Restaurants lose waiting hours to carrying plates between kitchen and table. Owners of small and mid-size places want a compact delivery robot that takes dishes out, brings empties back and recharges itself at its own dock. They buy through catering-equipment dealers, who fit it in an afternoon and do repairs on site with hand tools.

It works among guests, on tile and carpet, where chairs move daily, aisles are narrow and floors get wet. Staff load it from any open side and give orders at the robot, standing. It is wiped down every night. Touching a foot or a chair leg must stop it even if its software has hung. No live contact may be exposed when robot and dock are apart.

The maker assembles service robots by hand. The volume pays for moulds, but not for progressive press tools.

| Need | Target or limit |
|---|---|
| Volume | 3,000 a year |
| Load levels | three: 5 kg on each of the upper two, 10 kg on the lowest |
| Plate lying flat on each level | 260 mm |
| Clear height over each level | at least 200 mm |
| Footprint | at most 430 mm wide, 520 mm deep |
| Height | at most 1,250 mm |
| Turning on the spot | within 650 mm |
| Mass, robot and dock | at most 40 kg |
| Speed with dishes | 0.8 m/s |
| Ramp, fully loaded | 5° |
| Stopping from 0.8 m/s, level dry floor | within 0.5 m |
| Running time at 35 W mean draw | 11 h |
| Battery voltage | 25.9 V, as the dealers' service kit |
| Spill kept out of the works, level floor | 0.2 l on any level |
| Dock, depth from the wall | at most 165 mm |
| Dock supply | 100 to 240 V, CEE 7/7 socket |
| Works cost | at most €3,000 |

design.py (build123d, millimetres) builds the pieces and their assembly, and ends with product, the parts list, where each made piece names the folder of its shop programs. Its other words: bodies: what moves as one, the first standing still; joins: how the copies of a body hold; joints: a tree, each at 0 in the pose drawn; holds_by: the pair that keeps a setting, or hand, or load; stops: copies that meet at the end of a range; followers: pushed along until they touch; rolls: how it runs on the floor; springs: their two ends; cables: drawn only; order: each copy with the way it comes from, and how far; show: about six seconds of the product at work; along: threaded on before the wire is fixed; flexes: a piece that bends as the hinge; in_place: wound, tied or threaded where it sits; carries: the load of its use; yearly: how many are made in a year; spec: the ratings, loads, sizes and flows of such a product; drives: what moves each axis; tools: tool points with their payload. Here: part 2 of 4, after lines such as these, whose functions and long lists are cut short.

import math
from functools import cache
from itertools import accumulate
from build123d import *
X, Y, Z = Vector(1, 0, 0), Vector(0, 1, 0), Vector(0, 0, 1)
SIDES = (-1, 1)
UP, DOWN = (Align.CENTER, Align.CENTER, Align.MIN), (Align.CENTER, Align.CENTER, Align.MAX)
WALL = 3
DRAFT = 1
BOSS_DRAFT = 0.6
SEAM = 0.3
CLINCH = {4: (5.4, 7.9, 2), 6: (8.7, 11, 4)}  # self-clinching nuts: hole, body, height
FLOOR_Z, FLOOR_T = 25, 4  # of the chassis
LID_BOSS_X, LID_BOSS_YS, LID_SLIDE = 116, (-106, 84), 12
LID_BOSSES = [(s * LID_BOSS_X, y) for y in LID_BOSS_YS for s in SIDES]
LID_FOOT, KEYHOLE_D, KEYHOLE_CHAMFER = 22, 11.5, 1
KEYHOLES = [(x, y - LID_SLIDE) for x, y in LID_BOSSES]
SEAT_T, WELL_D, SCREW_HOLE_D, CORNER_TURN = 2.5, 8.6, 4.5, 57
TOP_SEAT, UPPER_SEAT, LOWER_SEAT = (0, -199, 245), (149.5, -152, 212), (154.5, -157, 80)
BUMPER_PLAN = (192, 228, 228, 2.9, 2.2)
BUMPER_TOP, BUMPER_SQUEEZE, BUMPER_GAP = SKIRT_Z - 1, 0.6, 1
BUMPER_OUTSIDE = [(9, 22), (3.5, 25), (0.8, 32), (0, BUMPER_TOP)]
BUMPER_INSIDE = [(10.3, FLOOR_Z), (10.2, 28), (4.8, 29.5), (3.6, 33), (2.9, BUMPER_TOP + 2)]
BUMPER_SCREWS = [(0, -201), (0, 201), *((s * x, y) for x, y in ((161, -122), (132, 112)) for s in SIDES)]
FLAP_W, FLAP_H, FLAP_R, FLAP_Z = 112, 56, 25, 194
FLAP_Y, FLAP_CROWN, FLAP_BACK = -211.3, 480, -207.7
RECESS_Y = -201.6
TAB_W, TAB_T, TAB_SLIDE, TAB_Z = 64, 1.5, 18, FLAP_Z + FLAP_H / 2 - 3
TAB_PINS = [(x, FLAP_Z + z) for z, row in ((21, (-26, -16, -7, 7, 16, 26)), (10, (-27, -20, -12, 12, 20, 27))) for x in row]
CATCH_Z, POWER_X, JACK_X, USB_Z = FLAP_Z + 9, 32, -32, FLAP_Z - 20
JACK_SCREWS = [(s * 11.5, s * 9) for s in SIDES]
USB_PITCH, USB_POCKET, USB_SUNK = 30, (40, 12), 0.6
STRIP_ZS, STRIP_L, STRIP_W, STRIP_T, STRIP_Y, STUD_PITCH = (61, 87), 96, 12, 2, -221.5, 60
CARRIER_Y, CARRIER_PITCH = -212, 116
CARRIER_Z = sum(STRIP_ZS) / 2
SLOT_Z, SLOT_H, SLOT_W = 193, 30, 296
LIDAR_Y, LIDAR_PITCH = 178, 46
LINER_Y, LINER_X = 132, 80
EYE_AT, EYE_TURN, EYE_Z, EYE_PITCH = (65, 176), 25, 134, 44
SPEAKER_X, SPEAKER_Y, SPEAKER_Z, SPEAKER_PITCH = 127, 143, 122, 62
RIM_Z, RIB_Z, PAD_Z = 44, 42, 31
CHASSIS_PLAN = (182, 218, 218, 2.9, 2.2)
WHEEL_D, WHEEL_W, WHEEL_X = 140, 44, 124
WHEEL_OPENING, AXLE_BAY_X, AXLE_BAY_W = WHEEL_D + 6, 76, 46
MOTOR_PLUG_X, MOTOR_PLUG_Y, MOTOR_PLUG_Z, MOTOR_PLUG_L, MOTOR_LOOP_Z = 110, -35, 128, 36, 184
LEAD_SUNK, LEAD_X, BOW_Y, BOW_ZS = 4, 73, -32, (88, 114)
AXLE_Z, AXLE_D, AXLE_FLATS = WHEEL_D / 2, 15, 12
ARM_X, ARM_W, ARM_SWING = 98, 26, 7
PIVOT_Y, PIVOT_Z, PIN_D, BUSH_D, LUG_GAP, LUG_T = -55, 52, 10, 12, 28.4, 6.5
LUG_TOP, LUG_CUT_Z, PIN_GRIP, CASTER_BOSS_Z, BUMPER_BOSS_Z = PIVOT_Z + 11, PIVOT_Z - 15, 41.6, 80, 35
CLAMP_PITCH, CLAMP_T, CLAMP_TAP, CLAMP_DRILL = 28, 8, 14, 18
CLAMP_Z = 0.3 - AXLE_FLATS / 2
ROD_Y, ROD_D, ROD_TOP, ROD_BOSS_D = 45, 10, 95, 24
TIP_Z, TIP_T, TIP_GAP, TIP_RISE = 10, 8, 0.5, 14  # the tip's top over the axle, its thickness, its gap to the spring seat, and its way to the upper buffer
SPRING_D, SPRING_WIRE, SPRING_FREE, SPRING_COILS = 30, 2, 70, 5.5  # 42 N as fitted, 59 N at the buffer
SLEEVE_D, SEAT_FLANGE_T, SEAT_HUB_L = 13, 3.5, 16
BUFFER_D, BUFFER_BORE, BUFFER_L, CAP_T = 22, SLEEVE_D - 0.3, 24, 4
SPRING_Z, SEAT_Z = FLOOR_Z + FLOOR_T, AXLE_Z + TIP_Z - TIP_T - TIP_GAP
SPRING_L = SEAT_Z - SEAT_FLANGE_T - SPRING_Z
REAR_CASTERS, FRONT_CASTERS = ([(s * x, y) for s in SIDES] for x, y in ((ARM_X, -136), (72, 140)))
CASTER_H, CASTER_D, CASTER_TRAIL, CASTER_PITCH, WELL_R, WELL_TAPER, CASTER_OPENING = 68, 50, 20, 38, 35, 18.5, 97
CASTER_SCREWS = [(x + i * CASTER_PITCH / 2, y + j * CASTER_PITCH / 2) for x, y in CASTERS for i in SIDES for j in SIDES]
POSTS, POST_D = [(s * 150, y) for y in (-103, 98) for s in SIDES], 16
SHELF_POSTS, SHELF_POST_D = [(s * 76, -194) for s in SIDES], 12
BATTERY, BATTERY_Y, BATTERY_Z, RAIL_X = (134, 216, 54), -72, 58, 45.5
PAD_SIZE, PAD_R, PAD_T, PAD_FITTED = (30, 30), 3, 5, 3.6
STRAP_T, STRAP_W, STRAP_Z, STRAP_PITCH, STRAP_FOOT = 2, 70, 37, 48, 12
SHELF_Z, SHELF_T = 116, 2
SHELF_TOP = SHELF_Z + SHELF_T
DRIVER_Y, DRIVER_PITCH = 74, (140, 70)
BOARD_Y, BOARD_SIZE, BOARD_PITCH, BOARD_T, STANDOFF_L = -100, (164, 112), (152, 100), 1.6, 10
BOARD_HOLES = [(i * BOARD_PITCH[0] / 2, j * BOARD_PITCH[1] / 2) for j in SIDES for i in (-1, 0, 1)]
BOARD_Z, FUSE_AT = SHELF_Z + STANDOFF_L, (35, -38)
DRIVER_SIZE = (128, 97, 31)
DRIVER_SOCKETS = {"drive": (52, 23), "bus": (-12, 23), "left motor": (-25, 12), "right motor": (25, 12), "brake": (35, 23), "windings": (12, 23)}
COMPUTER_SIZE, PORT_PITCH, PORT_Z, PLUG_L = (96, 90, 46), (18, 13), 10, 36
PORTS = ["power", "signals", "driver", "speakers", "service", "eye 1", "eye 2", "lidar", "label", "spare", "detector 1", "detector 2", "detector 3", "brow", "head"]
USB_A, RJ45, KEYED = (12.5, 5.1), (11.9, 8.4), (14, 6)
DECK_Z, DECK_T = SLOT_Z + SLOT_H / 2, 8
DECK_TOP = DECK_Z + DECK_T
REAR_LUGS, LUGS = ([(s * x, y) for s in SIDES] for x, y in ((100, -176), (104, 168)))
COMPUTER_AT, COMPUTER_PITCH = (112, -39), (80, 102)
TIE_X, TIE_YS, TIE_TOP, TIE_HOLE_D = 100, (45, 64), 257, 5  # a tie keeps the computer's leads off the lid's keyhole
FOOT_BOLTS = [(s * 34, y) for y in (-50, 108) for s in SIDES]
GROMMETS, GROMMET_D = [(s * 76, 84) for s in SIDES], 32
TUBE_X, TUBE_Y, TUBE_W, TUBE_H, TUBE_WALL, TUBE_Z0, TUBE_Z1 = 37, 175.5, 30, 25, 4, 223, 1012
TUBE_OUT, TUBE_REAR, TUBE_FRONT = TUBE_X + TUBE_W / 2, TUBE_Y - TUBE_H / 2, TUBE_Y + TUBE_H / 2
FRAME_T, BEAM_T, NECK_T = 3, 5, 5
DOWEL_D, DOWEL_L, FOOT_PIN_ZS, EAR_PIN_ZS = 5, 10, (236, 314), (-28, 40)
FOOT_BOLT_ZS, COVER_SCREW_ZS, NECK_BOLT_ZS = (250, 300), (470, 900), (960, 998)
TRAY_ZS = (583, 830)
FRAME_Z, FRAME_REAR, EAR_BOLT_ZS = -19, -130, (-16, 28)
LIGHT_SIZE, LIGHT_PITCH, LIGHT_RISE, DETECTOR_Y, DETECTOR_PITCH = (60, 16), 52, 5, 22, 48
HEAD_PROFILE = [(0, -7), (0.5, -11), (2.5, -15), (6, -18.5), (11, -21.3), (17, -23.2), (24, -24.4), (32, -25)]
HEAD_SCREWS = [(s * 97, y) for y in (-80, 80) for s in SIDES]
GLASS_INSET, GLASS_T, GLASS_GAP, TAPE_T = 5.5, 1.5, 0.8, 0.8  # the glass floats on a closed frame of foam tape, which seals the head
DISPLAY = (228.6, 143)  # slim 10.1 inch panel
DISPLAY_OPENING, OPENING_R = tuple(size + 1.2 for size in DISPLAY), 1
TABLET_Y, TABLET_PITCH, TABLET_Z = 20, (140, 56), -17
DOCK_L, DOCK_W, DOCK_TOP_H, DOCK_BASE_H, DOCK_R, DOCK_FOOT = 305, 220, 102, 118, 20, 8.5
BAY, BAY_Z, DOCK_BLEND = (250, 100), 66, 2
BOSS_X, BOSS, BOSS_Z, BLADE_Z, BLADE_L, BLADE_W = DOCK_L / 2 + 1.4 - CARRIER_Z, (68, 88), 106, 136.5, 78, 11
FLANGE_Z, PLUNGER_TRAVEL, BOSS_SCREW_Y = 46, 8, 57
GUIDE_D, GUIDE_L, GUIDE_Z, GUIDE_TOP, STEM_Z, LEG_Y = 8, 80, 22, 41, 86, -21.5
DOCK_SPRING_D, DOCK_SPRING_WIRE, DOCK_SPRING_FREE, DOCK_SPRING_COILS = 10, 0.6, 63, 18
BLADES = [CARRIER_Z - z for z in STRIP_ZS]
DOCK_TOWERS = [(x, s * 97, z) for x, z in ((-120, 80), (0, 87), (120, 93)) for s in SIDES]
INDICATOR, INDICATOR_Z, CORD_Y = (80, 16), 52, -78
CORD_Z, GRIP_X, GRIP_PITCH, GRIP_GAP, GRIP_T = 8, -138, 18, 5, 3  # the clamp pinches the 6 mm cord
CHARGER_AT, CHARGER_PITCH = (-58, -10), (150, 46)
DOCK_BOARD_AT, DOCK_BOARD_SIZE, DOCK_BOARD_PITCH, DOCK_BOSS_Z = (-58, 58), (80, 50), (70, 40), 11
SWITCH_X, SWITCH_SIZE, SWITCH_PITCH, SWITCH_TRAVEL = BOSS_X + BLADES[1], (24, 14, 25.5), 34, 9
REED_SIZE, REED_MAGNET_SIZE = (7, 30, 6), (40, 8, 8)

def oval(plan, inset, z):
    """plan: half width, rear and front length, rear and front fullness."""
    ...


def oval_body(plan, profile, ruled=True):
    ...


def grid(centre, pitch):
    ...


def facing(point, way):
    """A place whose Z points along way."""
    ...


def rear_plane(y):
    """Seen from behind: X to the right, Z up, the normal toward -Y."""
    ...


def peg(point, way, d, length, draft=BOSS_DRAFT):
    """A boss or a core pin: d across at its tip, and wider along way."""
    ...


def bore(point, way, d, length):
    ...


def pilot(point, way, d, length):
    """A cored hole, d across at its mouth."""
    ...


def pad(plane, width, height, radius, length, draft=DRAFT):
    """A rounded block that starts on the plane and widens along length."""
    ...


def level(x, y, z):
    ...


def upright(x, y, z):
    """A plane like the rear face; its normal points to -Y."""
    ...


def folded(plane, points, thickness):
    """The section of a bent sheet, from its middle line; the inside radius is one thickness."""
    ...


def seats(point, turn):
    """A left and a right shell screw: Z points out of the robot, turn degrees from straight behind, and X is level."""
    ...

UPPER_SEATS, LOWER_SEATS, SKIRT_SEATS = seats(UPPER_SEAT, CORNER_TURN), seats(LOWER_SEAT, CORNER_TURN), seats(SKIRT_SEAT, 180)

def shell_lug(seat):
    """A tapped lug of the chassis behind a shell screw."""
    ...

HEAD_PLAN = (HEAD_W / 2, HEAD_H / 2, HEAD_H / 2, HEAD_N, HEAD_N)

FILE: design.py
def make_bezel():
    joint, floor = HEAD_PROFILE[0][1], -GLASS_T - TAPE_T
    with BuildPart() as bezel:
        add(oval_body(HEAD_PLAN, [(0, joint), (0.1, -3.5), (1.6, -1), (4, 0)]))
        add(oval_body(HEAD_PLAN, [(2.3, joint - 1), (2.6, floor - 1.9)]), mode=Mode.SUBTRACT)
        add(oval_body(HEAD_PLAN, [(GLASS_INSET - GLASS_GAP, floor), (GLASS_INSET - GLASS_GAP - 0.1, 1)]), mode=Mode.SUBTRACT)
        add([peg((x, y, joint - 5), Z, 6, 9.3) for x, y in HEAD_SCREWS])
        add(pad(level(0, 0, -4.5), *DISPLAY_OPENING, OPENING_R, 4), mode=Mode.SUBTRACT)
        add([pilot((x, y, joint - 5), Z, 2.3, 8.5) for x, y in HEAD_SCREWS], mode=Mode.SUBTRACT)
    return bezel.part


def make_touchscreen():
    """10.1 inch, 1280 x 800, bonded behind its cover glass."""
    with BuildPart() as screen:
        add(oval_body(HEAD_PLAN, [(GLASS_INSET, -GLASS_T), (GLASS_INSET, 0)]))
        with Locations((0, 0, -GLASS_T)):
            Box(*DISPLAY, 5, align=DOWN)
    return screen.part


def make_screen_tape():
    with BuildPart() as tape:
        with BuildSketch():
            add(Face(oval(HEAD_PLAN, GLASS_INSET, 0)))
            RectangleRounded(*DISPLAY_OPENING, OPENING_R, mode=Mode.SUBTRACT)
        extrude(amount=TAPE_T)
    return tape.part


# ---- Dock

def dock_body(wall):
    """The dock's outside; with wall, its room."""
    lean, half = math.tan(math.radians(DRAFT)), DOCK_L / 2 - wall
    with BuildPart() as body:
        with BuildSketch(Plane.XZ) as side:
            Polygon((-half, -wall), (half, -wall), (half - lean * DOCK_BASE_H, DOCK_BASE_H - wall), (lean * DOCK_TOP_H - half, DOCK_TOP_H - wall), align=None)
            fillet(side.vertices().sort_by(Axis.Y)[-2:], DOCK_R - wall)
        extrude(amount=DOCK_W, both=True)
        add(pad(level(0, 0, -wall), 2 * DOCK_L, DOCK_W - 2 * wall, 0, 130, -DRAFT), mode=Mode.INTERSECT)
    return body.part


def dock_moulding():
    """The dock's housing, without the window that a slide forms."""
    bay = lambda wall: pad(level(0, 0, BAY_Z - wall), BAY[0] + 2 * wall - 3, BAY[1] + 2 * wall - 3, 28 + wall, 70, 2)
    with BuildPart() as room:
        add(dock_body(WALL))
        add(bay(WALL), mode=Mode.SUBTRACT)
        add(pad(level(BOSS_X, 0, FLANGE_Z + WALL + SEAM), BOSS[0] + 6, BOSS[1] + 6, 21, 15), mode=Mode.SUBTRACT)
        add([peg(p, Z, 7, 40) for p in DOCK_TOWERS], mode=Mode.SUBTRACT)
    with BuildPart() as housing:
        add(dock_body(0))
        fillet([edge for edge in housing.edges() if edge.center().Z > 1 and abs(edge.center().Y) > DOCK_W / 4], DOCK_BLEND)
        add(bay(0), mode=Mode.SUBTRACT)
        fillet(housing.edges(Select.LAST).filter_by_position(Axis.Z, DOCK_TOP_H - 5, DOCK_BASE_H), DOCK_BLEND)
        add(room.part, mode=Mode.SUBTRACT)
        add(pad(level(BOSS_X, 0, BAY_Z), BOSS[0] + 0.6, BOSS[1] + 0.6, 18.3, -18, BOSS_DRAFT), mode=Mode.SUBTRACT)
        add([pilot(p, Z, 2.8, 20.5) for p in DOCK_TOWERS], mode=Mode.SUBTRACT)
        add(pad(level(58, -DOCK_W / 2, 7), 42, 10, 0, -8, 3), mode=Mode.SUBTRACT)
        add(pad(level(-DOCK_L / 2, CORD_Y, 13), 10, 10, 0, -14, BOSS_DRAFT), mode=Mode.SUBTRACT)
    return housing.part


def indicator_hole():
    return pad(Plane((WALL + 2 - DOCK_L / 2, 0, INDICATOR_Z), x_dir=Y, z_dir=X), *INDICATOR, INDICATOR[1] / 2 - 1, -60, BOSS_DRAFT)


def make_dock_housing():
    with BuildPart() as housing:
        add(dock_moulding())
        add(indicator_hole(), mode=Mode.SUBTRACT)
    return housing.part


DOCK_SCREWS = grid(CHARGER_AT, CHARGER_PITCH) + grid(DOCK_BOARD_AT, DOCK_BOARD_PITCH) + [(SWITCH_X + s * SWITCH_PITCH / 2, LEG_Y) for s in SIDES]
BOSS_SCREWS = [(BOSS_X, s * BOSS_SCREW_Y, FLANGE_Z) for s in SIDES]
GRIP_SCREWS = [(GRIP_X, CORD_Y + s * GRIP_PITCH / 2, CORD_Z + GRIP_GAP / 2) for s in SIDES]


def make_dock_back():
    bosses = [(x, y, DOCK_BOSS_Z) for x, y in DOCK_SCREWS] + GRIP_SCREWS
    guides, floor = [(BOSS_X + x, 0, GUIDE_TOP) for x in BLADES], GUIDE_Z - PLUNGER_TRAVEL
    with BuildPart() as back:
        add(pad(level(0, 0, 0), DOCK_L - 2 * WALL - 0.6, DOCK_W - 2 * WALL - 0.6, 1, WALL, -DRAFT))
        add([peg(p, -Z, 13, p[2] - 1) for p in DOCK_TOWERS + guides])
        add([peg((x, y, -DOCK_FOOT), Z, 15, DOCK_FOOT + 1, 3) for x, y, _ in DOCK_TOWERS])
        add([peg(p, -Z, 6.5, p[2] - 1) for p in bosses] + [peg(p, -Z, 8, p[2] - 1) for p in BOSS_SCREWS])
        add(pad(level(GRIP_X, CORD_Y, CORD_Z - GRIP_GAP / 2), 2.5, GRIP_PITCH, 0, -WALL - 1))
        add([peg((x, y, z - 2.5), -Z, 8.6, z + DOCK_FOOT) for x, y, z in DOCK_TOWERS] + [bore(p, -Z, 3.9, 3) for p in DOCK_TOWERS], mode=Mode.SUBTRACT)
        add([pilot(p, -Z, 2.3, 9) for p in bosses + BOSS_SCREWS] + [peg((x, y, z - 11), -Z, 4, z) for x, y, z in BOSS_SCREWS], mode=Mode.SUBTRACT)
        add([cut for x, y, z in guides for cut in (peg((x, y, floor), Z, GUIDE_D + 0.3, z - floor), peg((x, y, floor - 2.5), -Z, GUIDE_D + 0.6, floor))], mode=Mode.SUBTRACT)
        with BuildSketch(), Locations((-10, -66)), GridLocations(9, 0, 12, 1):
            SlotOverall(30, 3.5, rotation=90)  # vents
        extrude(amount=WALL, mode=Mode.SUBTRACT)
    return back.part


BOSS_WALL = 2.5
BLADE_FLANGE_Z = BOSS_Z - 2 * BOSS_WALL
BAND_Z = BLADE_FLANGE_Z - 7.5
PIN_SOCKET = (GUIDE_D - 0.1, GUIDE_Z + GUIDE_L - STEM_Z)  # the guide pin is pressed in


def make_contact_boss():
    """Stands in the bay, with a slot for each blade."""
    shrink = 2 * (BOSS_Z - BAY_Z) * math.tan(math.radians(BOSS_DRAFT))
    with BuildPart() as boss:
        add(pad(level(0, 0, FLANGE_Z), BOSS[0] + 10, 2 * BOSS_SCREW_Y + 12, 10, WALL, -DRAFT))
        add(pad(level(0, 0, BOSS_Z), *(size - shrink for size in BOSS), 17.5, FLANGE_Z + 1 - BOSS_Z, BOSS_DRAFT))
        add(pad(level(0, 0, BOSS_Z - BOSS_WALL), *(size - shrink - 2 * BOSS_WALL for size in BOSS), 15, -70, BOSS_DRAFT), mode=Mode.SUBTRACT)
        add([pad(level(x, 0, BOSS_Z), BLADE_W + 1.3, BLADE_L + 0.8, 1, -BOSS_WALL) for x in BLADES], mode=Mode.SUBTRACT)
        add([bore((0, y, z), Z, 3.3, WALL) for _, y, z in BOSS_SCREWS], mode=Mode.SUBTRACT)
    return boss.part


def plunger_moulding():
    """One blade. The upper one's leg pushes the switch."""
    with BuildPart() as plunger:
        add(pad(level(0, 0, BLADE_FLANGE_Z), BLADE_W + 5, BLADE_L + 2.8, 4, BOSS_WALL, -DRAFT))
        add(pad(level(0, 0, BLADE_Z), BLADE_W, BLADE_L - 4, 1.5, BLADE_FLANGE_Z + 1 - BLADE_Z, BOSS_DRAFT))
        add([peg((0, 0, STEM_Z), Z, 12.5, BLADE_FLANGE_Z + 1 - STEM_Z, DRAFT), pad(level(0, LEG_Y, FLANGE_Z), 10, 3, 1, BLADE_FLANGE_Z + 1 - FLANGE_Z, BOSS_DRAFT)])
        for y0, y1 in ((4.5 - BLADE_L / 2, LEG_Y - 2.5), (LEG_Y + 2.5, -7), (7, -LEG_Y - 1), (1 - LEG_Y, BLADE_L / 2 - 4.5)):
            add(pad(level(0, (y0 + y1) / 2, BLADE_FLANGE_Z), 7, y1 - y0, 1, BLADE_Z - BOSS_WALL - BLADE_FLANGE_Z, -BOSS_DRAFT), mode=Mode.SUBTRACT)
        add(peg((0, 0, STEM_Z), Z, 7, BLADE_Z - BOSS_WALL - STEM_Z, -DRAFT), mode=Mode.SUBTRACT)
        with BuildSketch(Plane.XY.offset(BLADE_FLANGE_Z)), GridLocations(0, BLADE_L - 1, 1, 2):
            Rectangle(8, 1)
        extrude(amount=BOSS_WALL, mode=Mode.SUBTRACT)
    return plunger.part


def make_plunger():
    with BuildPart() as plunger:
        add(plunger_moulding())
        add(bore((0, 0, STEM_Z), Z, *PIN_SOCKET), mode=Mode.SUBTRACT)
    return plunger.part


def make_guide_pin():
    r = GUIDE_D / 2
    return turned((0, 0), (r - 0.8, 0), (r, 0.8), (r, GUIDE_L - 0.8), (r - 0.8, GUIDE_L), (0, GUIDE_L))


def make_dock_contact():
    """A brass band over a blade's tip; its legs pass through the blade's flange."""
    half, top = (BLADE_L - 1) / 2, BLADE_Z + 0.5
    with BuildPart() as band:
        extrude(folded(Plane.YZ, [(-half, BAND_Z), (-half, top), (half, top), (half, BAND_Z)], 1), amount=4, both=True)
        for s in SIDES:
            with BuildSketch(rear_plane(s * half)):
                Polygon((-4, BAND_Z + 2), (4, BAND_Z + 2), (4.4, BLADE_FLANGE_Z), (-4.4, BLADE_FLANGE_Z), align=None)  # barbs
            extrude(amount=0.5, both=True)
    return band.part


def make_sole(height):
    return turned((0, 0), (0, -height), (4.2, -height), (5, 0))


def make_cord_clamp():
    with BuildPart() as clamp:
        with BuildSketch():
            SlotCenterToCenter(GRIP_PITCH, 8, rotation=90)
            with GridLocations(0, GRIP_PITCH, 1, 2):
                Circle(1.65, mode=Mode.SUBTRACT)
        extrude(amount=GRIP_T)
    return clamp.part


def make_dock_board():
    return bare_board(DOCK_BOARD_SIZE, grid((0, 0), DOCK_BOARD_PITCH), 3.2)


def make_charger():
    """29.4 V, 4 A, in a perforated case on a base plate."""
    with BuildPart() as charger:
        with BuildSketch():
            Rectangle(160, 60)
            with GridLocations(*CHARGER_PITCH, 2, 2):
                Circle(1.7, mode=Mode.SUBTRACT)
        extrude(amount=1.6)
        Box(136, 60, 36, align=UP)
    return charger.part


def make_dock_switch():
    """Closes after 2 mm of its button's travel."""
    with BuildPart() as switch:
        with BuildSketch():
            RectangleRounded(SWITCH_PITCH + 8, 8, 3)
            with GridLocations(SWITCH_PITCH, 0, 2, 1):
                Circle(1.7, mode=Mode.SUBTRACT)
        extrude(amount=BOARD_T)
        Box(*SWITCH_SIZE, align=UP)
        add(bore((0, 0, SWITCH_SIZE[2]), -Z, 5.1, SWITCH_TRAVEL + 6.5), mode=Mode.SUBTRACT)
    return switch.part


def make_switch_button():
    return turned((0, -16), (2.5, -16), (2.5, -0.8), (1.7, 0), (0, 0))


def make_reed_switch():
    with BuildPart() as switch:
        Box(*REED_SIZE, align=DOWN)
    return switch.part


def make_reed_magnet():
    with BuildPart() as magnet:
        Box(*REED_MAGNET_SIZE, align=UP)
    return magnet.part


def make_indicator():
    with BuildPart() as lamp:
        add(pad(Plane.XY, INDICATOR[0] - 0.06, INDICATOR[1] - 0.06, INDICATOR[1] / 2 - 1, 4.2, BOSS_DRAFT))
    return lamp.part


def make_cord_bush():
    with BuildPart() as bush:
        Box(3.6, 9.9, 10, align=UP)
        with GridLocations(5.2, 0, 2, 1):
            Box(1.6, 14, 12, align=UP)
        add(bore((-5, 0, 5), X, 6, 10), mode=Mode.SUBTRACT)
    return bush.part


def make_mains_plug():
    """CEE 7/7."""
    with BuildPart() as plug:
        with BuildSketch(Plane.XZ):
            Polygon((0, 0), (18, 0), (18, 18), (12, 32), (6, 40), (5, 55), (0, 55), align=None)
        revolve(axis=Axis.Z)
        with GridLocations(19, 0, 2, 1):
            Cylinder(2.4, 19, align=DOWN)
    return plug.part


# ---- Service flap and charging parts

def make_flap():
    """Z points out of the robot; the flat of its back is at Z = 0."""
    crest = FLAP_BACK - FLAP_Y
    with BuildPart() as flap:
        with BuildSketch(Plane.XZ):
            with Locations((0, crest - FLAP_CROWN)):
                Circle(FLAP_CROWN)
                Circle(FLAP_CROWN - 2.5, mode=Mode.SUBTRACT)
            Rectangle(TAB_W + 8, 1.5, align=(Align.CENTER, Align.MIN))
        extrude(amount=FLAP_H, both=True)
        add(pad(level(0, 0, 0), FLAP_W - 0.2, FLAP_H - 0.2, FLAP_R - 0.1, 8, -DRAFT).moved(Pos(0, 0, -3)), mode=Mode.INTERSECT)
        with Locations([(x, z - FLAP_Z) for x, z in TAB_PINS]):
            Cylinder(0.8, TAB_T, align=DOWN)
        with Locations((0, CATCH_Z - FLAP_Z)):
            Cylinder(6.55, 1.5, align=UP, mode=Mode.SUBTRACT)
    return flap.part


def make_flap_tab():
    """The rubber hinge: a leaf on the flap, and a tongue that slides out of the shell as far as its barb when the flap opens."""
    top, through = TAB_Z - FLAP_Z, RECESS_Y + WALL + TAB_SLIDE - FLAP_BACK
    with BuildPart() as tab:
        with BuildSketch():
            with Locations((0, top + TAB_T / 2)):
                Rectangle(TAB_W, 20, align=(Align.CENTER, Align.MAX))
            with Locations((0, CATCH_Z - FLAP_Z)):
                Circle(11)
                Circle(7, mode=Mode.SUBTRACT)
                Rectangle(6, 12, align=(Align.CENTER, Align.MAX), mode=Mode.SUBTRACT)
            with Locations([(x, z - FLAP_Z) for x, z in TAB_PINS]):
                Circle(0.8, mode=Mode.SUBTRACT)
        extrude(amount=-TAB_T)
        with BuildSketch(Plane.YZ):
            low, high = top - TAB_T / 2, top + TAB_T / 2
            Polygon((low, 0), (low, -through), (low - 0.8, -through), (low, -through - 4), (high, -through - 4), (high, 0), align=None)
        extrude(amount=TAB_W / 2, both=True)
    return tab.part


def make_jack_plate():
    with BuildPart() as plate:
        with BuildSketch():
            RectangleRounded(31, 26, 1)
            Circle(4.1, mode=Mode.SUBTRACT)
            with Locations(JACK_SCREWS):
                Circle(1.25, mode=Mode.SUBTRACT)
        extrude(amount=1.5)
    return plate.part


def make_strip():
    with BuildPart() as strip:
        with BuildSketch():
            SlotOverall(STRIP_L, STRIP_W)
            with GridLocations(STUD_PITCH, 0, 2, 1):
                Circle(1.5, mode=Mode.SUBTRACT)
        extrude(amount=STRIP_T)
    return strip.part


def make_carrier():
    """Insulates the two charging strips. Z points out of the robot."""
    rise, rows = CARRIER_Y - STRIP_Y, [z - CARRIER_Z for z in STRIP_ZS]
    with BuildPart() as carrier:
        add(pad(level(0, 0, -2.5), CARRIER_PITCH + 14, 48, 4, 2.5, -DRAFT))
        add([pad(level(0, y, rise), STRIP_L + 3.4, STRIP_W + 3.4, STRIP_W / 2 + 1.5, -rise - 1) for y in rows])
        add([pad(level(0, y, rise - 2.5), STRIP_L - 1, STRIP_W - 0.6, STRIP_W / 2 - 0.8, -rise - 1) for y in rows], mode=Mode.SUBTRACT)
        add([bore((s * STUD_PITCH / 2, y, rise), -Z, 3.4, 3) for y in rows for s in SIDES], mode=Mode.SUBTRACT)
        add([bore((s * CARRIER_PITCH / 2, 0, 0), -Z, 3.3, 3) for s in SIDES], mode=Mode.SUBTRACT)
    return carrier.part


TERMINAL_T, TERMINAL_X, TERMINAL_H = 0.8, 6.5, 9


def make_terminal():
    with BuildPart() as terminal:
        with BuildSketch():
            Circle(3.25)
            Rectangle(TERMINAL_X, 3, align=(Align.MIN, Align.CENTER))
            Circle(1.6, mode=Mode.SUBTRACT)
        extrude(amount=TERMINAL_T)
        add(bore((TERMINAL_X, 0, 0), Z, 3.5, TERMINAL_H))
    return terminal.part


def turned(*outline):
    """A round part from its (radius, z) outline."""
    with BuildPart() as part:
        with BuildSketch(Plane.XZ):
            with BuildLine():
                Polyline(*outline, close=True)
            make_face()
        revolve(axis=Axis.Z)
    return part.part


def make_power_button():
    """22 mm panel switch; the panel's face is at Z = 0."""
    return turned((0, -28), (9, -28), (9, -14), (11, -14), (11, 0), (15.5, 0), (15.5, 1), (14, 2.2), (12, 2.2), (12, 1), (11, 1), (11, 2),
                  (9, 2), (9, 1.4), (8, 1.4), (8, 2), (0, 2))


def make_stop_button():
    """16 mm latching mushroom switch; the panel's face is at Z = 0."""
    return turned((0, -30), (7.5, -30), (7.5, -11), (8, -11), (8, 0), (11, 0), (11, 8), (7, 8), (7, 13), (16, 13), (16.5, 14), (16.5, 21), (14, 24), (7, 25.6), (0, 26))


def make_jack():
    return turned((0, -13), (3.25, -13), (3.25, -8), (4, -8), (4, 0), (5, 0), (5, 2), (2.85, 2), (2.85, -7), (1, -7), (1, 1), (0, 1))


def make_usb_port():
    """USB-A panel socket; its flange lies behind the panel at Z = 0."""
    with BuildPart() as port:
        with BuildSketch():
            SlotOverall(USB_PITCH + 9, 10)
            with GridLocations(USB_PITCH, 0, 2, 1):
                Circle(1.5, mode=Mode.SUBTRACT)
        extrude(amount=-6)
        Box(18, 10, 24, align=DOWN)
        Box(13.6, 6.6, WALL - USB_SUNK, align=UP)
        with Locations((0, -0.6, WALL)):
            Box(12.5, 4, 9, align=DOWN, mode=Mode.SUBTRACT)
    return port.part


# ---- Chassis and running gear

LUG_XS = [s * ARM_X + t * (LUG_GAP + LUG_T - 0.6) / 2 for s in SIDES for t in SIDES]
STRAP_Y = BATTERY[1] / 2 + PAD_FITTED
STRAP_SCREWS = [(s * STRAP_PITCH / 2, BATTERY_Y + t * (STRAP_Y + STRAP_FOOT)) for t in SIDES for s in SIDES]
FRONT_CASTER_SCREWS, SHELL_LUGS = CASTER_SCREWS[8:], LOWER_SEATS + SKIRT_SEATS
RODS = [(s * ARM_X, ROD_Y) for s in SIDES]
GATE_PAD, GATE_Y, LEAD_IN, AXLE_SLOT = 110, 2.5 - CHASSIS_PLAN[1], 0.8, AXLE_D + 0.1


def lead_in(plane, width, half):
    """The chamfers at a slot's mouth, which opens along the plane's Y."""
    with BuildPart() as wedge:
        with BuildSketch(plane):
            Polygon((-width / 2, -LEAD_IN), (width / 2, -LEAD_IN), (width / 2 + 2 * LEAD_IN, LEAD_IN), (-width / 2 - 2 * LEAD_IN, LEAD_IN), align=None)
        extrude(amount=half, both=True)
    return wedge.part


def rib(x0, x1, y0, y1, top=RIB_Z, draft=2.5):
    """3 thick at its top, from one point of the chassis's floor to another."""
    return pad(level((x0 + x1) / 2, (y0 + y1) / 2, top), abs(x1 - x0) or 3, abs(y1 - y0) or 3, 0, FLOOR_Z + FLOOR_T - 1 - top, draft)


def chassis_casting():
    floor, roof = FLOOR_Z + FLOOR_T, CASTER_H + FLOOR_T
    guide, outer, ahead, behind = BATTERY[0] / 2 + 2.5, WHEEL_X - 7.5, WHEEL_OPENING / 2 + 5, PIVOT_Y - 27
    bay_rear, bay_front = -AXLE_BAY_W / 2 - 7, AXLE_BAY_W / 2 + 3
    with BuildPart() as chassis:
        add(oval_body(CHASSIS_PLAN, [(0, FLOOR_Z), (0.5, RIM_Z)]))
        add(oval_body(CHASSIS_PLAN, [(4.4, floor), (3.3, RIM_Z + 1)]), mode=Mode.SUBTRACT)
        add(pad(level(0, GATE_Y, FLOOR_Z), GATE_PAD, 6, 0, 3, -DRAFT))
        add([peg((x, y, roof), -Z, 2 * (WELL_R + 3), roof - floor + 1, WELL_TAPER) for x, y in FRONT_CASTERS])
        add([rib(-35, 35, 140, 140), rib(0, 0, 98, 192), rib(-outer - 2.5, outer + 2.5, bay_front, bay_front), rib(-79, 79, PIVOT_Y, PIVOT_Y), rib(-RAIL_X, RAIL_X, -136, -136)])
        for s in SIDES:
            add([rib(s * guide, s * guide, behind, 94), rib(s * outer, s * outer, behind, bay_rear), rib(s * outer, s * outer, bay_front, 124),
                 rib(s * guide, s * (outer + 2.5), bay_rear, bay_rear), rib(s * guide, s * 171, ahead, ahead),
                 rib(s * RAIL_X, s * 175, behind, behind), rib(s * RAIL_X, s * RAIL_X, -213.5, -177)])
            # Rails and side guides of the battery; the pivot pin passes through their gaps.
            add([rib(s * RAIL_X, s * RAIL_X, y0, y1, BATTERY_Z, 1.5) for y0, y1 in ((-178, PIVOT_Y - 11), (PIVOT_Y + 11, 34))])
            add([rib(s * guide, s * guide, y0, y1, BATTERY_Z + 7, 1.2) for y0, y1 in ((behind - 3, PIVOT_Y - 11), (PIVOT_Y + 11, 34))])
        add([pad(level(x, PIVOT_Y, LUG_TOP), LUG_T, 22, 2, floor - 1 - LUG_TOP) for x in LUG_XS] + [shell_lug(seat) for seat in SHELL_LUGS])
        bosses = [(POSTS, PAD_Z, floor, 19), (RODS, PAD_Z, floor, ROD_BOSS_D), (SHELF_POSTS, PAD_Z, floor, 15), (STRAP_SCREWS, STRAP_Z, floor, 11),
                  (BUMPER_SCREWS, BUMPER_BOSS_Z, floor, 9), (FRONT_CASTER_SCREWS, CASTER_BOSS_Z, roof, 10.5)]
        add([peg((x, y, top), -Z, d, top - base + 1, 3) for places, top, base, d in bosses for x, y in places])
        add([peg((x, y, SHELF_Z), -Z, 11, SHELF_Z - roof + 1, 2) for x, y in FRONT_CASTERS])
        add([peg((x, y, CASTER_H), -Z, 2 * WELL_R, 50, WELL_TAPER) for x, y in FRONT_CASTERS], mode=Mode.SUBTRACT)
        add([peg((x, y, SHELF_Z - 12), -Z, 5.4, 40, 2) for x, y in FRONT_CASTERS], mode=Mode.SUBTRACT)
        add([peg((x, y + 1, FLOOR_Z), Z, CASTER_OPENING, FLOOR_T + 0.5, 3) for x, y in REAR_CASTERS], mode=Mode.SUBTRACT)
        add([pad(level(s * (WHEEL_X + WHEEL_W / 2 - 0.3), 0, FLOOR_Z - 1), WHEEL_W + 5, WHEEL_OPENING, 8, FLOOR_T + 1.5, 3) for s in SIDES], mode=Mode.SUBTRACT)
        add([pad(level(s * (AXLE_BAY_X + 30), 0, FLOOR_Z - 1), 60, AXLE_BAY_W, 4, FLOOR_T + 1.5, 3) for s in SIDES], mode=Mode.SUBTRACT)
        add([peg((x, y, FLOOR_Z), Z, 6.6, 8, 3) for x, y in POSTS + RODS + SHELF_POSTS], mode=Mode.SUBTRACT)
        add([peg((x, y, top - 7), Z, 3.2, 8, 3) for places, top in ((FRONT_CASTER_SCREWS, CASTER_BOSS_Z), (FRONT_CASTERS, SHELF_Z), (STRAP_SCREWS, STRAP_Z))
             for x, y in places], mode=Mode.SUBTRACT)
    return chassis.part


def make_chassis():
    with BuildPart() as chassis:
        add(chassis_casting())
        with Locations([(s * ARM_X, PIVOT_Y, LUG_CUT_Z) for s in SIDES]):
            Box(LUG_GAP, 26, 30, align=UP, mode=Mode.SUBTRACT)
        add([lead_in(rear_plane(PIVOT_Y).shift_origin((s * ARM_X, PIVOT_Y, LUG_TOP)), LUG_GAP, 13) for s in SIDES], mode=Mode.SUBTRACT)
        add([bore((s * ARM_X - 25, PIVOT_Y, PIVOT_Z), X, PIN_D, 50) for s in SIDES], mode=Mode.SUBTRACT)
        tapped = ((FRONT_CASTER_SCREWS, CASTER_BOSS_Z, 5), (FRONT_CASTERS, SHELF_Z, 5), (STRAP_SCREWS, STRAP_Z, 5), (BUMPER_SCREWS, BUMPER_BOSS_Z, 4))
        add([bore((x, y, top), -Z, d, 13) for places, top, d in tapped for x, y in places], mode=Mode.SUBTRACT)
        add([bore(seat.origin, -seat.z_dir, 4, 12) for seat in SHELL_LUGS], mode=Mode.SUBTRACT)
    return chassis.part

ARM_PIVOT, ARM_TOP, ROD_SLOT = (PIVOT_Y, PIVOT_Z - AXLE_Z), 20, (SLEEVE_D + 1, 7, ROD_Y + 0.75)  # slot: width, run and middle
TAIL_Y, TAIL_Z, TAIL_SIZE, TAIL_T = REAR_CASTERS[0][1], CASTER_H - AXLE_Z, 52, 10
ARM_FACES = (-23, 25, ROD_Y - 13, ROD_Y + 18)
TAIL_SCREWS = grid((0, TAIL_Y), (CASTER_PITCH, CASTER_PITCH))


def arm_casting():
    """Its origin is on the wheel's axle; the tip that meets the spring lies ahead, the pivot and the caster's pad behind."""
    tip, stock, (y, z), heel = ARM_FACES[3], 1.2, ARM_PIVOT, TAIL_Y + TAIL_SIZE / 2 + 1
    with BuildPart() as arm:
        with BuildSketch(Plane.YZ):
            Polygon((TAIL_Y - 10, TAIL_Z - stock), (heel, TAIL_Z - stock), (y - 5, z - 10), (y + 8, z - 8), (-27, CLAMP_Z - stock), (21, CLAMP_Z - stock),
                    (24, TIP_Z - TIP_T - stock), (tip, TIP_Z - TIP_T - stock), (tip, TIP_Z + stock), (30, TIP_Z + stock), (20, ARM_TOP), (-22, ARM_TOP),
                    (heel, TAIL_Z + TAIL_T + 3), (TAIL_Y - 10, TAIL_Z + TAIL_T - 1), align=None)
            with Locations(ARM_PIVOT):
                Circle(12)
            with Locations((0, AXLE_FLATS / 2 - stock)):
                Rectangle(AXLE_D - 2.6, 20, align=(Align.CENTER, Align.MAX), mode=Mode.SUBTRACT)
        extrude(amount=ARM_W / 2, both=True, taper=1.5)
        with BuildSketch(Plane.YZ), Locations((TAIL_Y, TAIL_Z - 1.5 * stock)):
            Rectangle(TAIL_SIZE, TAIL_T + 1.5 * stock, align=(Align.CENTER, Align.MIN))
        extrude(amount=TAIL_SIZE / 2, both=True, taper=1.5)
        for s in SIDES:
            with BuildSketch(Plane.YZ.offset(s * ARM_W / 2)) as pocket:
                Polygon((heel + 5, TAIL_Z + 2), (y - 15, z + 2), (y - 8, z + 14), (y + 12, z + 12), (-23, 0), (-23, ARM_TOP - 5), (heel + 5, TAIL_Z + TAIL_T - 1), align=None)
                fillet(pocket.vertices(), 2.5)
            extrude(amount=ARM_W / 2 - 4, dir=-s * X, taper=3, mode=Mode.SUBTRACT)
            add(peg((0, y, z), s * X, BUSH_D - 3.2, ARM_W / 2, 2), mode=Mode.SUBTRACT)
    return arm.part


def make_swing_arm():
    clamp, under, seat, tip = ARM_FACES
    width, run, middle = ROD_SLOT
    with BuildPart() as arm:
        add(arm_casting())
        for y0, y1, z, rise in ((clamp, under, CLAMP_Z, -5), (under, tip + 1, TIP_Z - TIP_T, -5), (seat, tip + 1, TIP_Z, 5), (-AXLE_SLOT / 2, AXLE_SLOT / 2, AXLE_FLATS / 2, -15),
                                (TAIL_Y - TAIL_SIZE / 2 - 1, TAIL_Y + TAIL_SIZE / 2 + 0.5, TAIL_Z, -5)):
            add(pad(level(0, (y0 + y1) / 2, z), TAIL_SIZE + 2, y1 - y0, 0, rise, 0), mode=Mode.SUBTRACT)
        add(lead_in(Plane((0, 0, CLAMP_Z), x_dir=Y, z_dir=-X), AXLE_SLOT, ARM_W), mode=Mode.SUBTRACT)
        add([bore((-ARM_W / 2, *ARM_PIVOT), X, BUSH_D, ARM_W), *(peg((s * (ARM_W / 2 - 0.5), *ARM_PIVOT), s * X, BUSH_D, 1, 45) for s in SIDES)], mode=Mode.SUBTRACT)
        add([bore((0, s * CLAMP_PITCH / 2, CLAMP_Z), Z, d, depth) for d, depth in ((5, CLAMP_TAP), (4.2, CLAMP_DRILL)) for s in SIDES], mode=Mode.SUBTRACT)
        add([bore((x, y, TAIL_Z), Z, 5, TAIL_T) for x, y in TAIL_SCREWS], mode=Mode.SUBTRACT)
        with BuildSketch(level(0, middle, TIP_Z)):
            SlotCenterToCenter(run, width, rotation=90)
        extrude(amount=-TIP_T, mode=Mode.SUBTRACT)
    return arm.part


def make_axle_clamp():
    with BuildPart() as clamp:
        with BuildSketch():
            RectangleRounded(ARM_W - 2, CLAMP_PITCH + 16, 4)
            with GridLocations(0, CLAMP_PITCH, 1, 2):
                Circle(2.75, mode=Mode.SUBTRACT)
        extrude(amount=CLAMP_T)
    return clamp.part


PIN_R, PIN_HEAD, PIN_L, GROOVE_D, GROOVE_W = PIN_D / 2 - 0.02, (14, 2.5), PIN_GRIP + 3.4, 8, 1.05


def make_pivot_pin():
    """Its groove takes a DIN 6799 clip. It draws inward, under where the battery lies."""
    r, (head, thick) = PIN_R, PIN_HEAD
    return turned((0, -thick), (head / 2, -thick), (head / 2, 0), (r, 0), (r, PIN_GRIP), (GROOVE_D / 2, PIN_GRIP), (GROOVE_D / 2, PIN_GRIP + GROOVE_W),
                  (r, PIN_GRIP + GROOVE_W), (r, PIN_L - 0.7), (r - 0.7, PIN_L), (0, PIN_L))


TAP_DEPTH, TAP_DRILL_DEPTH, END_CHAMFER = 15, 20, 0.5


def pillar(d, length):
    """A round bar, tapped M6 at both ends."""
    point = TAP_DRILL_DEPTH + 1.5
    end = [(0, point), (2.5, TAP_DRILL_DEPTH), (2.5, TAP_DEPTH), (3, TAP_DEPTH), (3, 0), (d / 2 - END_CHAMFER, 0), (d / 2, END_CHAMFER)]
    return turned(*end, *((r, length - z) for r, z in end[::-1]))


def make_post():
    return pillar(POST_D, DECK_Z - PAD_Z)


def make_shelf_post():
    return pillar(SHELF_POST_D, SHELF_Z - PAD_Z)


def make_spring_rod():
    return pillar(ROD_D, ROD_TOP - PAD_Z)


CAP_D, CAP_L, CAP_SOCKET, CAP_CHAMFER = BUFFER_D + 2, TIP_GAP + TIP_T + TIP_RISE + BUFFER_L, ROD_TOP - SEAT_Z, 0.3


def make_spring_cap():
    """Sits over the rod's end. Its sleeve passes through the arm's tip and holds the spring seat down; its flange backs the upper buffer."""
    r, fit, edge = SLEEVE_D / 2, ROD_D / 2 + 0.1, CAP_CHAMFER
    return turned((fit, edge), (fit + edge, 0), (r - edge, 0), (r, edge), (r, CAP_L), (CAP_D / 2, CAP_L), (CAP_D / 2, CAP_L + CAP_T), (3.3, CAP_L + CAP_T),
                  (3.3, CAP_SOCKET), (fit, CAP_SOCKET))


def make_spring_seat():
    """Slides on the rod. Its face, at Z = 0, slopes away under the tilting arm; its hub carries the lower buffer."""
    fit, hub, skirt, under = ROD_D / 2 + 0.12, SLEEVE_D / 2, SPRING_D / 2 + 0.2, -SEAT_FLANGE_T
    end = under - SEAT_HUB_L
    return turned((fit, 0), (10, 0), (skirt + 1.5, -0.9), (skirt + 1.6, under - 3), (skirt + 0.1, under - 3), (skirt, under), (hub + 0.05, under),
                  (hub - 0.1, end + 0.3), (hub - 0.4, end), (fit + 0.5, end), (fit + 0.15, end + 0.5))


def tube(outer, inner, length):
    return turned((inner / 2, 0), (outer / 2, 0), (outer / 2, length), (inner / 2, length))


def make_wheel_spring():
    """The room that the coil takes, at its fitted length."""
    return tube(SPRING_D, SPRING_D - 2 * SPRING_WIRE, SPRING_L)


def make_dock_spring():
    return tube(DOCK_SPRING_D, DOCK_SPRING_D - 2 * DOCK_SPRING_WIRE, STEM_Z - GUIDE_TOP)


def make_buffer():
    return tube(BUFFER_D, BUFFER_BORE, BUFFER_L)


def make_bush():
    return turned((PIN_D / 2 + 0.02, -1), (9, -1), (9, 0), (BUSH_D / 2 + 0.02, 0), (BUSH_D / 2 + 0.02, 9), (PIN_D / 2 + 0.02, 9))


AXLE_L, SHOULDER_L = WHEEL_X - ARM_X + ARM_W / 2 - 2, WHEEL_X - ARM_X - ARM_W / 2


def make_motor_stator():
    """Axle and stator of a hub motor. Z runs outward along the axle from the wheel's inner face."""
    with BuildPart() as stator:
        add(turned((3, LEAD_SUNK - AXLE_L), (4, -AXLE_L), (AXLE_D / 2, -AXLE_L), (AXLE_D / 2, -SHOULDER_L), (10, -SHOULDER_L), (10, 10), (48, 10), (48, 34), (7.5, 34), (7.5, 40), (0, 40), (0, 12), (3, 12)))
        with Locations([(0, s * (AXLE_FLATS / 2 + 2), -SHOULDER_L) for s in SIDES]):
            Box(AXLE_D + 2, 4, AXLE_L, align=DOWN, mode=Mode.SUBTRACT)
    return stator.part


def make_motor_rotor():
    return turned((10.03, 0), (22, 0), (24, 2), (50, 2), (52, 0), (57, 0), (57, WHEEL_W), (52, WHEEL_W), (50, WHEEL_W - 2), (20, WHEEL_W - 2), (18, WHEEL_W), (0, WHEEL_W),
                  (0, 40.2), (7.53, 40.2), (7.53, 34.2), (18, 34.2), (18, 38), (48.5, 38), (48.5, 6), (21, 6), (21, 9.8), (10.03, 9.8))


def make_tyre():
    with BuildPart() as tyre:
        add(tube(WHEEL_D, 114, WHEEL_W))
        fillet(tyre.edges().filter_by(GeomType.CIRCLE).sort_by(SortBy.RADIUS)[-2:], 9)
    return tyre.part


def make_motor_plug():
    """Both halves of the keyed plug in a motor's lead."""
    middle = MOTOR_PLUG_L / 2
    return turned((0, 0), (3.5, 0), (5, 6), (5, middle - 4), (6, middle - 4), (6, middle + 4), (5, middle + 4), (5, MOTOR_PLUG_L - 6), (3.5, MOTOR_PLUG_L), (0, MOTOR_PLUG_L))


def make_caster_plate():
    """The caster's plate and fork share an origin on the floor, under the swivel."""
    with BuildPart() as plate:
        with BuildSketch(Plane.XY.offset(CASTER_H)):
            RectangleRounded(CASTER_PITCH + 12, CASTER_PITCH + 12, 6)
            with GridLocations(CASTER_PITCH, CASTER_PITCH, 2, 2):
                Circle(2.75, mode=Mode.SUBTRACT)
        extrude(amount=-2.5)
        add(turned((0, 52.5), (7, 52.5), (7, 54.9), (4, 54.9), (4, 60.1), (18, 60.1), (18, CASTER_H - 1), (0, CASTER_H - 1)))
    return plate.part


def make_caster_fork():
    axle = (0, -CASTER_TRAIL, CASTER_D / 2)
    with BuildPart() as fork:
        with BuildSketch(Plane.YZ):
            Polygon((10, 58), (-22, 58), (-CASTER_TRAIL - 7, axle[2]), (-CASTER_TRAIL + 6, axle[2] - 3), align=None)
            with Locations(axle[1:]):
                Circle(7.5)
        extrude(amount=13, both=True)
        Box(21, 100, 55, align=UP, mode=Mode.SUBTRACT)
        add(bore((0, 0, 55), Z, 36, 5))
        add(bore((0, 0, 55), Z, 8.1, 5), mode=Mode.SUBTRACT)
        add(bore((-13, *axle[1:]), X, 6, 26))
    return fork.part


def make_caster_wheel():
    with BuildPart() as wheel:
        add(tube(CASTER_D, 6.1, 20).moved(Pos(0, 0, -10)))
        fillet(wheel.edges().filter_by(GeomType.CIRCLE).sort_by(SortBy.RADIUS)[-2:], 4)
    return wheel.part


def make_bump_switch():
    """Its face follows the bumper's lip, at the gap."""
    with BuildPart() as ribbon:
        add(oval_body(BUMPER_PLAN, [(BUMPER_INSIDE[3][0] + BUMPER_GAP, BUMPER_INSIDE[3][1]), (BUMPER_INSIDE[4][0] + 0.3 + BUMPER_GAP, RIM_Z - 1)]))
        add(oval_body(CHASSIS_PLAN, [(-0.05, FLOOR_Z), (0.45, RIM_Z)]), mode=Mode.SUBTRACT)
    return ribbon.part


LIMITER_L = FLOOR_Z - BUMPER_OUTSIDE[0][1] - BUMPER_SQUEEZE


def make_limiter(length):
    """Takes a screw's force through rubber or plastic. Its shank ends at Z = 0."""
    return turned((2.15, 0), (3, 0), (3, length), (5.5, length), (5.5, length + 1), (2.15, length + 1))


# ---- Battery, shelf and deck

def make_battery():
    with BuildPart() as battery:
        Box(*BATTERY, align=UP)
        fillet(battery.edges(), 6)
    return battery.part


def make_battery_pad():
    with BuildPart() as foam:
        with BuildSketch():
            RectangleRounded(*PAD_SIZE, PAD_R)
        extrude(amount=PAD_T)
    return foam.part


def make_strap():
    """Its foot stands on Z = 0. Its leg, from Y = 0 outward, squeezes two foam pads by 28 %, and its lip lies over the battery."""
    middle = STRAP_T / 2
    top = BATTERY_Z + BATTERY[2] + SEAM - STRAP_Z + middle
    with BuildPart() as strap:
        extrude(folded(Plane.YZ, [(STRAP_FOOT + 8, middle), (middle, middle), (middle, top), (-16, top)], STRAP_T), amount=STRAP_W / 2, both=True)
        add([bore((s * STRAP_PITCH / 2, STRAP_FOOT, 0), Z, 5.5, STRAP_T) for s in SIDES], mode=Mode.SUBTRACT)
    return strap.part


def eye_frame(side):
    """On the face of a camera tab, with Y along the camera's view."""
    return Location((side * EYE_AT[0], EYE_AT[1], 0), (0, 0, -side * EYE_TURN))


DRIVER_SCREWS, LIDAR_SCREWS = grid((0, DRIVER_Y), DRIVER_PITCH), grid((0, LIDAR_Y), (LIDAR_PITCH, LIDAR_PITCH))
BOARD_SCREWS = [(x, BOARD_Y + y) for x, y in BOARD_HOLES]


def make_shelf():
    tab, t = 28, SHELF_T
    corner = lambda x, y: tuple((eye_frame(1) * Pos(x, y)).position)[:2]
    right = [(60, -158), (68, -203), (85, -203), (85, -34), (62, -26), (62, 14), (82, 22), (82, 70), (87, 80), (87, 150), corner(tab, -2 * t - 6), corner(tab, -2 * t),
             corner(-tab, -2 * t), corner(-tab, -2 * t - 4), (30, 184), (30, LIDAR_Y + 30)]
    with BuildPart() as shelf:
        with BuildSketch(Plane.XY.offset(SHELF_Z)):
            Polygon(*right, *((-x, y) for x, y in right[::-1]), align=None)
            for places, d in ((FRONT_CASTERS, 5.5), (SHELF_POSTS, 6.6), (DRIVER_SCREWS, CLINCH[4][0]), (BOARD_SCREWS, 4.2), (LIDAR_SCREWS, 3.4)):
                with Locations(places):
                    Circle(d / 2, mode=Mode.SUBTRACT)
        extrude(amount=t)
        for s in SIDES:
            middle = SHELF_Z + t / 2
            extrude(eye_frame(s) * folded(Plane.YZ, [(-2 * t - 2, middle), (-t / 2, middle), (-t / 2, EYE_Z + 8)], t), amount=tab, both=True)
            add([eye_frame(s) * bore((k * EYE_PITCH / 2, 0, EYE_Z), -Y, 3.4, t) for k in SIDES], mode=Mode.SUBTRACT)
    return shelf.part


def bare_board(size, holes, d):
    with BuildPart() as board:
        with BuildSketch():
            RectangleRounded(*size, 2)
            with Locations(holes):
                Circle(d / 2, mode=Mode.SUBTRACT)
        extrude(amount=BOARD_T)
    return board.part


def make_power_board():
    with BuildPart() as board:
        add(bare_board(BOARD_SIZE, BOARD_HOLES, 3.2))
        add(bore((*FUSE_AT, 0), Z, 2.4, BOARD_T), mode=Mode.SUBTRACT)  # for the fuse holder's peg
    return board.part


def make_light_board():
    return bare_board(LIGHT_SIZE, [(s * LIGHT_PITCH / 2, 0) for s in SIDES], 2.4)


def socket(place, width=8, height=6):
    """The keyed mouth of a socket; Z points out of the unit."""
    with BuildPart() as mouth:
        with BuildSketch(place):
            Trapezoid(width, height, 80)
        extrude(amount=-4)
    return mouth.part


def finned_case(base, pitch, case, fins, mouths):
    """An electronic unit on a 2 mm base plate with four holes for M4."""
    with BuildPart() as unit:
        with BuildSketch():
            RectangleRounded(*base, 3)
            with GridLocations(*pitch, 2, 2):
                Circle(2.25, mode=Mode.SUBTRACT)
        extrude(amount=2)
        Box(*case, align=UP)
        with Locations((0, 0, case[2])), GridLocations(case[0] / fins, 0, fins - 1, 1):
            Box(case[0] / fins / 2, case[1], 4, align=DOWN, mode=Mode.SUBTRACT)
        add(mouths, mode=Mode.SUBTRACT)
    return unit.part


def make_driver():
    mouths = [socket(upright(x, -DRIVER_SIZE[1] / 2, z), 8 if name in ("bus", "brake") else 16) for name, (x, z) in DRIVER_SOCKETS.items()]
    return finned_case((150, 97), DRIVER_PITCH, DRIVER_SIZE, 10, mouths)


def port_at(name):
    row, column = divmod(PORTS.index(name), 5)
    return Vector((column - 2) * PORT_PITCH[0], COMPUTER_SIZE[1] / 2, PORT_Z + row * PORT_PITCH[1])


def make_computer():
    """Four keyed sockets, ten USB-A and one RJ45."""
    mouths = [socket(facing(port_at(name), Y), *KEYED) for name in PORTS[:4]]
    mouths += [pad(upright(*port_at(name)), *(RJ45 if name == "head" else USB_A), 0, 10, 0) for name in PORTS[4:]]
    return finned_case((COMPUTER_SIZE[0], COMPUTER_PITCH[1] + 12), COMPUTER_PITCH, COMPUTER_SIZE, 8, mouths)


def make_lidar():
    with BuildPart() as lidar:
        Box(60, 60, SLOT_Z - SLOT_H / 2 - WALL - 1 - SHELF_TOP, align=UP)
        fillet(lidar.edges().filter_by(Axis.Z), 5)
        Cylinder(25, DECK_Z - 4 - SHELF_TOP, align=UP)
        with GridLocations(LIDAR_PITCH, LIDAR_PITCH, 2, 2):
            Cylinder(1.5, 9, align=UP, mode=Mode.SUBTRACT)
        add(socket(upright(0, -30, 44)), mode=Mode.SUBTRACT)
    return lidar.part


def make_depth_camera():
    """Looks along Z; two M3 holes in its back."""
    with BuildPart() as camera:
        with BuildSketch():
            RectangleRounded(60, 18, 6)
        extrude(amount=14)
        with Locations((0, 0, 14)), GridLocations(20, 0, 3, 1):
            Cylinder(4, 0.8, align=DOWN, mode=Mode.SUBTRACT)
        with GridLocations(EYE_PITCH, 0, 2, 1):
            Cylinder(1.5, 6, align=UP, mode=Mode.SUBTRACT)
        add(socket(facing((0, 9, 7), Y)), mode=Mode.SUBTRACT)
    return camera.part


LABEL_PITCH = 20


def make_label_camera():
    with BuildPart() as camera:
        Box(34, 34, 12, align=UP)
        add([bore((0, 0, 12), Z, 56, 4), bore((0, 0, 12), Z, 16, 7.5)])
        with GridLocations(LABEL_PITCH, 0, 2, 1):
            Cylinder(1.5, 7, align=UP, mode=Mode.SUBTRACT)
        add(socket(facing((17, 0, 6), X)), mode=Mode.SUBTRACT)
    return camera.part


def make_detector():
    """Two small cameras that look down; the strip that carries them lies on Z = 0."""
    with BuildPart() as detector:
        with BuildSketch():
            SlotOverall(DETECTOR_PITCH + 7, 11)
            with GridLocations(DETECTOR_PITCH, 0, 2, 1):
                Circle(1.25, mode=Mode.SUBTRACT)
        extrude(amount=BOARD_T)
        with BuildSketch():
            RectangleRounded(36, 10, 4)
        extrude(amount=-LIGHT_RISE - WALL)
        with Locations((0, 0, -LIGHT_RISE - WALL)), GridLocations(24, 0, 2, 1):
            Cylinder(3, 0.8, align=UP, mode=Mode.SUBTRACT)
    return detector.part


def make_tablet():
    with BuildPart() as tablet:
        add(bare_board((150, 66), grid((0, 0), TABLET_PITCH), 2.5))
        with Locations((0, 0, BOARD_T)):
            Box(70, 44, 3.5, align=UP)
        with Locations((0, -25, 0)):
            Box(60, 12, 7, align=DOWN)
    return tablet.part


def make_speaker():
    """Sounds along Z."""
    with BuildPart() as speaker:
        with BuildSketch():
            RectangleRounded(14, SPEAKER_PITCH + 10, 5)
            with GridLocations(0, SPEAKER_PITCH, 1, 2):
                Circle(2, mode=Mode.SUBTRACT)
        extrude(amount=-2)
        Box(30, 50, 20, align=DOWN)
        with BuildSketch():
            SlotOverall(44, 24, rotation=90)
        extrude(amount=-2, mode=Mode.SUBTRACT)
    return speaker.part


LINER_SCREWS = [(s * LINER_X, LINER_Y - 6) for s in SIDES]


def make_liner():
    """Floor and back of the lidar's slot; the deck is its ceiling."""
    floor, plan = SLOT_Z - SLOT_H / 2, (182.5, 214, 214, 2.2, 2.2)
    with BuildPart() as liner:
        add(oval_body(plan, [(0, floor - WALL), (0.6, DECK_Z)]))
        add(pad(level(0, LINER_Y - 60 + 200, floor - WALL), 400, 280, 0, 40, -DRAFT), mode=Mode.INTERSECT)
        add(pad(level(0, LINER_Y + WALL + 0.5 + 50, floor), 400, 100, 0, 40, BOSS_DRAFT), mode=Mode.SUBTRACT)
        for x, y in LINER_SCREWS:
            add([peg((x, y, DECK_Z), -Z, 7, DECK_Z - floor + WALL), pad(level(x, y + 4, floor - WALL), 2.6, 6, 0, SLOT_H, -BOSS_DRAFT)])
        add([core for x, y in LINER_SCREWS for core in (pilot((x, y, DECK_Z), -Z, 2.8, 14), peg((x, y, DECK_Z - 16), -Z, 3.6, SLOT_H))], mode=Mode.SUBTRACT)
        add(bore((0, LIDAR_Y, floor), -Z, 52, WALL), mode=Mode.SUBTRACT)
    return liner.part


COMPUTER_SCREWS, TIE_HOLES = grid(COMPUTER_AT, COMPUTER_PITCH), [(TIE_X, y) for y in TIE_YS]
DECK_SEATS, EDGE_THREAD = [seat.offset(-SEAT_T) for seat in seats((*UPPER_SEAT[:2], DECK_T / 2), CORNER_TURN)], (11.5, 14)  # flats on its edge; depths of thread and drill


def deck_plate():
    """The deck, without its keyholes' chamfers."""
    with BuildPart() as deck:
        with BuildSketch():
            add(Face(oval((183, 205, 213, 2.7, 2.2), 0, 0)))
            with Locations((0, -205)):
                RectangleRounded(140, 50, 10, mode=Mode.SUBTRACT)
            for places, d in ((POSTS, 6.6), (FOOT_BOLTS, CLINCH[6][0]), (LUGS + COMPUTER_SCREWS, 4), (LINER_SCREWS, 4), (TIE_HOLES, TIE_HOLE_D), (GROMMETS, GROMMET_D), (KEYHOLES, KEYHOLE_D)):
                with Locations(places):
                    Circle(d / 2, mode=Mode.SUBTRACT)
            with Locations([(x, y - LID_SLIDE / 2) for x, y in LID_BOSSES]):
                SlotCenterToCenter(LID_SLIDE, 6.6, rotation=90, mode=Mode.SUBTRACT)
        extrude(amount=DECK_T)
        for seat in DECK_SEATS:
            add([pad(seat, 80, 40, 0, 10, 0), *(bore(seat.origin, -seat.z_dir, d, depth) for d, depth in zip((4, 3.3), EDGE_THREAD))], mode=Mode.SUBTRACT)
    return deck.part


def make_deck():
    with BuildPart() as deck:
        add(deck_plate())
        add([peg((x, y, DECK_T / 2 + s * (DECK_T / 2 - KEYHOLE_CHAMFER - 0.5)), s * Z, KEYHOLE_D - 1, 2, 45) for x, y in KEYHOLES for s in SIDES], mode=Mode.SUBTRACT)
    return deck.part


def make_cable_tie():
    """Runs through two holes of the deck and round the leads."""
    thick, span, height = 1.2, TIE_YS[1] - TIE_YS[0] - 2.2, TIE_TOP - DECK_Z
    with BuildPart() as tie:
        with BuildSketch(Plane.YZ), Locations((0, height / 2)):
            RectangleRounded(span + thick, height + 2 * thick, 2)
            RectangleRounded(span - thick, height, 0.3, mode=Mode.SUBTRACT)
        extrude(amount=1.8, both=True)
        with Locations((0, 0, height + thick / 2)):
            Box(6, 6, 4, align=UP)
    return tie.part


def make_grommet():
    r = GROMMET_D / 2
    return turned((r - 2, -3), (r - 0.2, -3), (r + 0.6, 0), (r, 0), (r, DECK_T), (r + 2.5, DECK_T), (r + 2.5, DECK_T + 1.5), (r - 2, DECK_T + 1.5))


# ---- Column frame

def make_column_foot():
    x, z, top, rear, front = TUBE_OUT + FRAME_T / 2, DECK_TOP + FRAME_T / 2, FOOT_PIN_ZS[1] + 10, FOOT_BOLTS[0][1] - 15, TUBE_FRONT + 1
    with BuildPart() as foot:
        extrude(folded(rear_plane(front), [(-x, top), (-x, z), (x, z), (x, top)], FRAME_T), amount=front - rear)
        with BuildSketch(Plane.YZ) as cheek:
            Polygon((rear, DECK_TOP + 20), (100, DECK_TOP + 40), (TUBE_REAR - 3, DECK_TOP + 56), (TUBE_REAR - 3, top), (rear, top), align=None)
            fillet(cheek.vertices().sort_by_distance((TUBE_REAR, DECK_TOP + 56))[0], 6)
            with Locations([(TUBE_Y, z) for z in FOOT_BOLT_ZS]):
                Circle(3.3)
            with Locations([(TUBE_Y, z) for z in FOOT_PIN_ZS]):
                Circle(DOWEL_D / 2)
        extrude(amount=x + FRAME_T, both=True, mode=Mode.SUBTRACT)
        add([bore((x, y, DECK_TOP), Z, 6.6, FRAME_T) for x, y in FOOT_BOLTS], mode=Mode.SUBTRACT)
    return foot.part


CROSS_BOLT_ZS, DOWEL_ZS = ([*foot, *(tray + z for tray in TRAY_ZS for z in ear)] for foot, ear in ((FOOT_BOLT_ZS, EAR_BOLT_ZS), (FOOT_PIN_ZS, EAR_PIN_ZS)))


def upright_holes(side):
    """Way, height, and diameter in the near and the far wall. A clinch nut or a screw's head passes the near wall, so that only the far one is clamped."""
    across = [(side * X, z, CLINCH[6][1] + 1, CLINCH[6][0]) for z in CROSS_BOLT_ZS] + [(side * X, z, DOWEL_D, DOWEL_D) for z in DOWEL_ZS]
    return across + [(-Y, z, 10.5, 5.5) for z in NECK_BOLT_ZS] + [(Y, z, 4.5, 4.5) for z in COVER_SCREW_ZS]


def upright_tube(side):
    with BuildPart() as tube:
        with BuildSketch():
            Rectangle(TUBE_W, TUBE_H)
            Rectangle(TUBE_W - 2 * TUBE_WALL, TUBE_H - 2 * TUBE_WALL, mode=Mode.SUBTRACT)
        extrude(amount=TUBE_Z1 - TUBE_Z0)
        add([bore(Z * (z - TUBE_Z0), t * way, d, TUBE_W) for way, z, *ds in upright_holes(side) for t, d in zip(SIDES, ds)], mode=Mode.SUBTRACT)
    return tube.part


def make_left_upright():
    return upright_tube(-1)


def make_right_upright():
    return upright_tube(1)


def make_spring_pin():
    """ISO 8752, as it sits in its hole."""
    r = DOWEL_D / 2
    with BuildPart() as pin:
        add(turned((r - 1, 0), (r - 0.4, 0), (r, 1), (r, DOWEL_L - 1), (r - 0.4, DOWEL_L), (r - 1, DOWEL_L)))
        Box(0.4, r, DOWEL_L, align=(Align.CENTER, Align.MIN, Align.MIN), mode=Mode.SUBTRACT)
    return pin.part
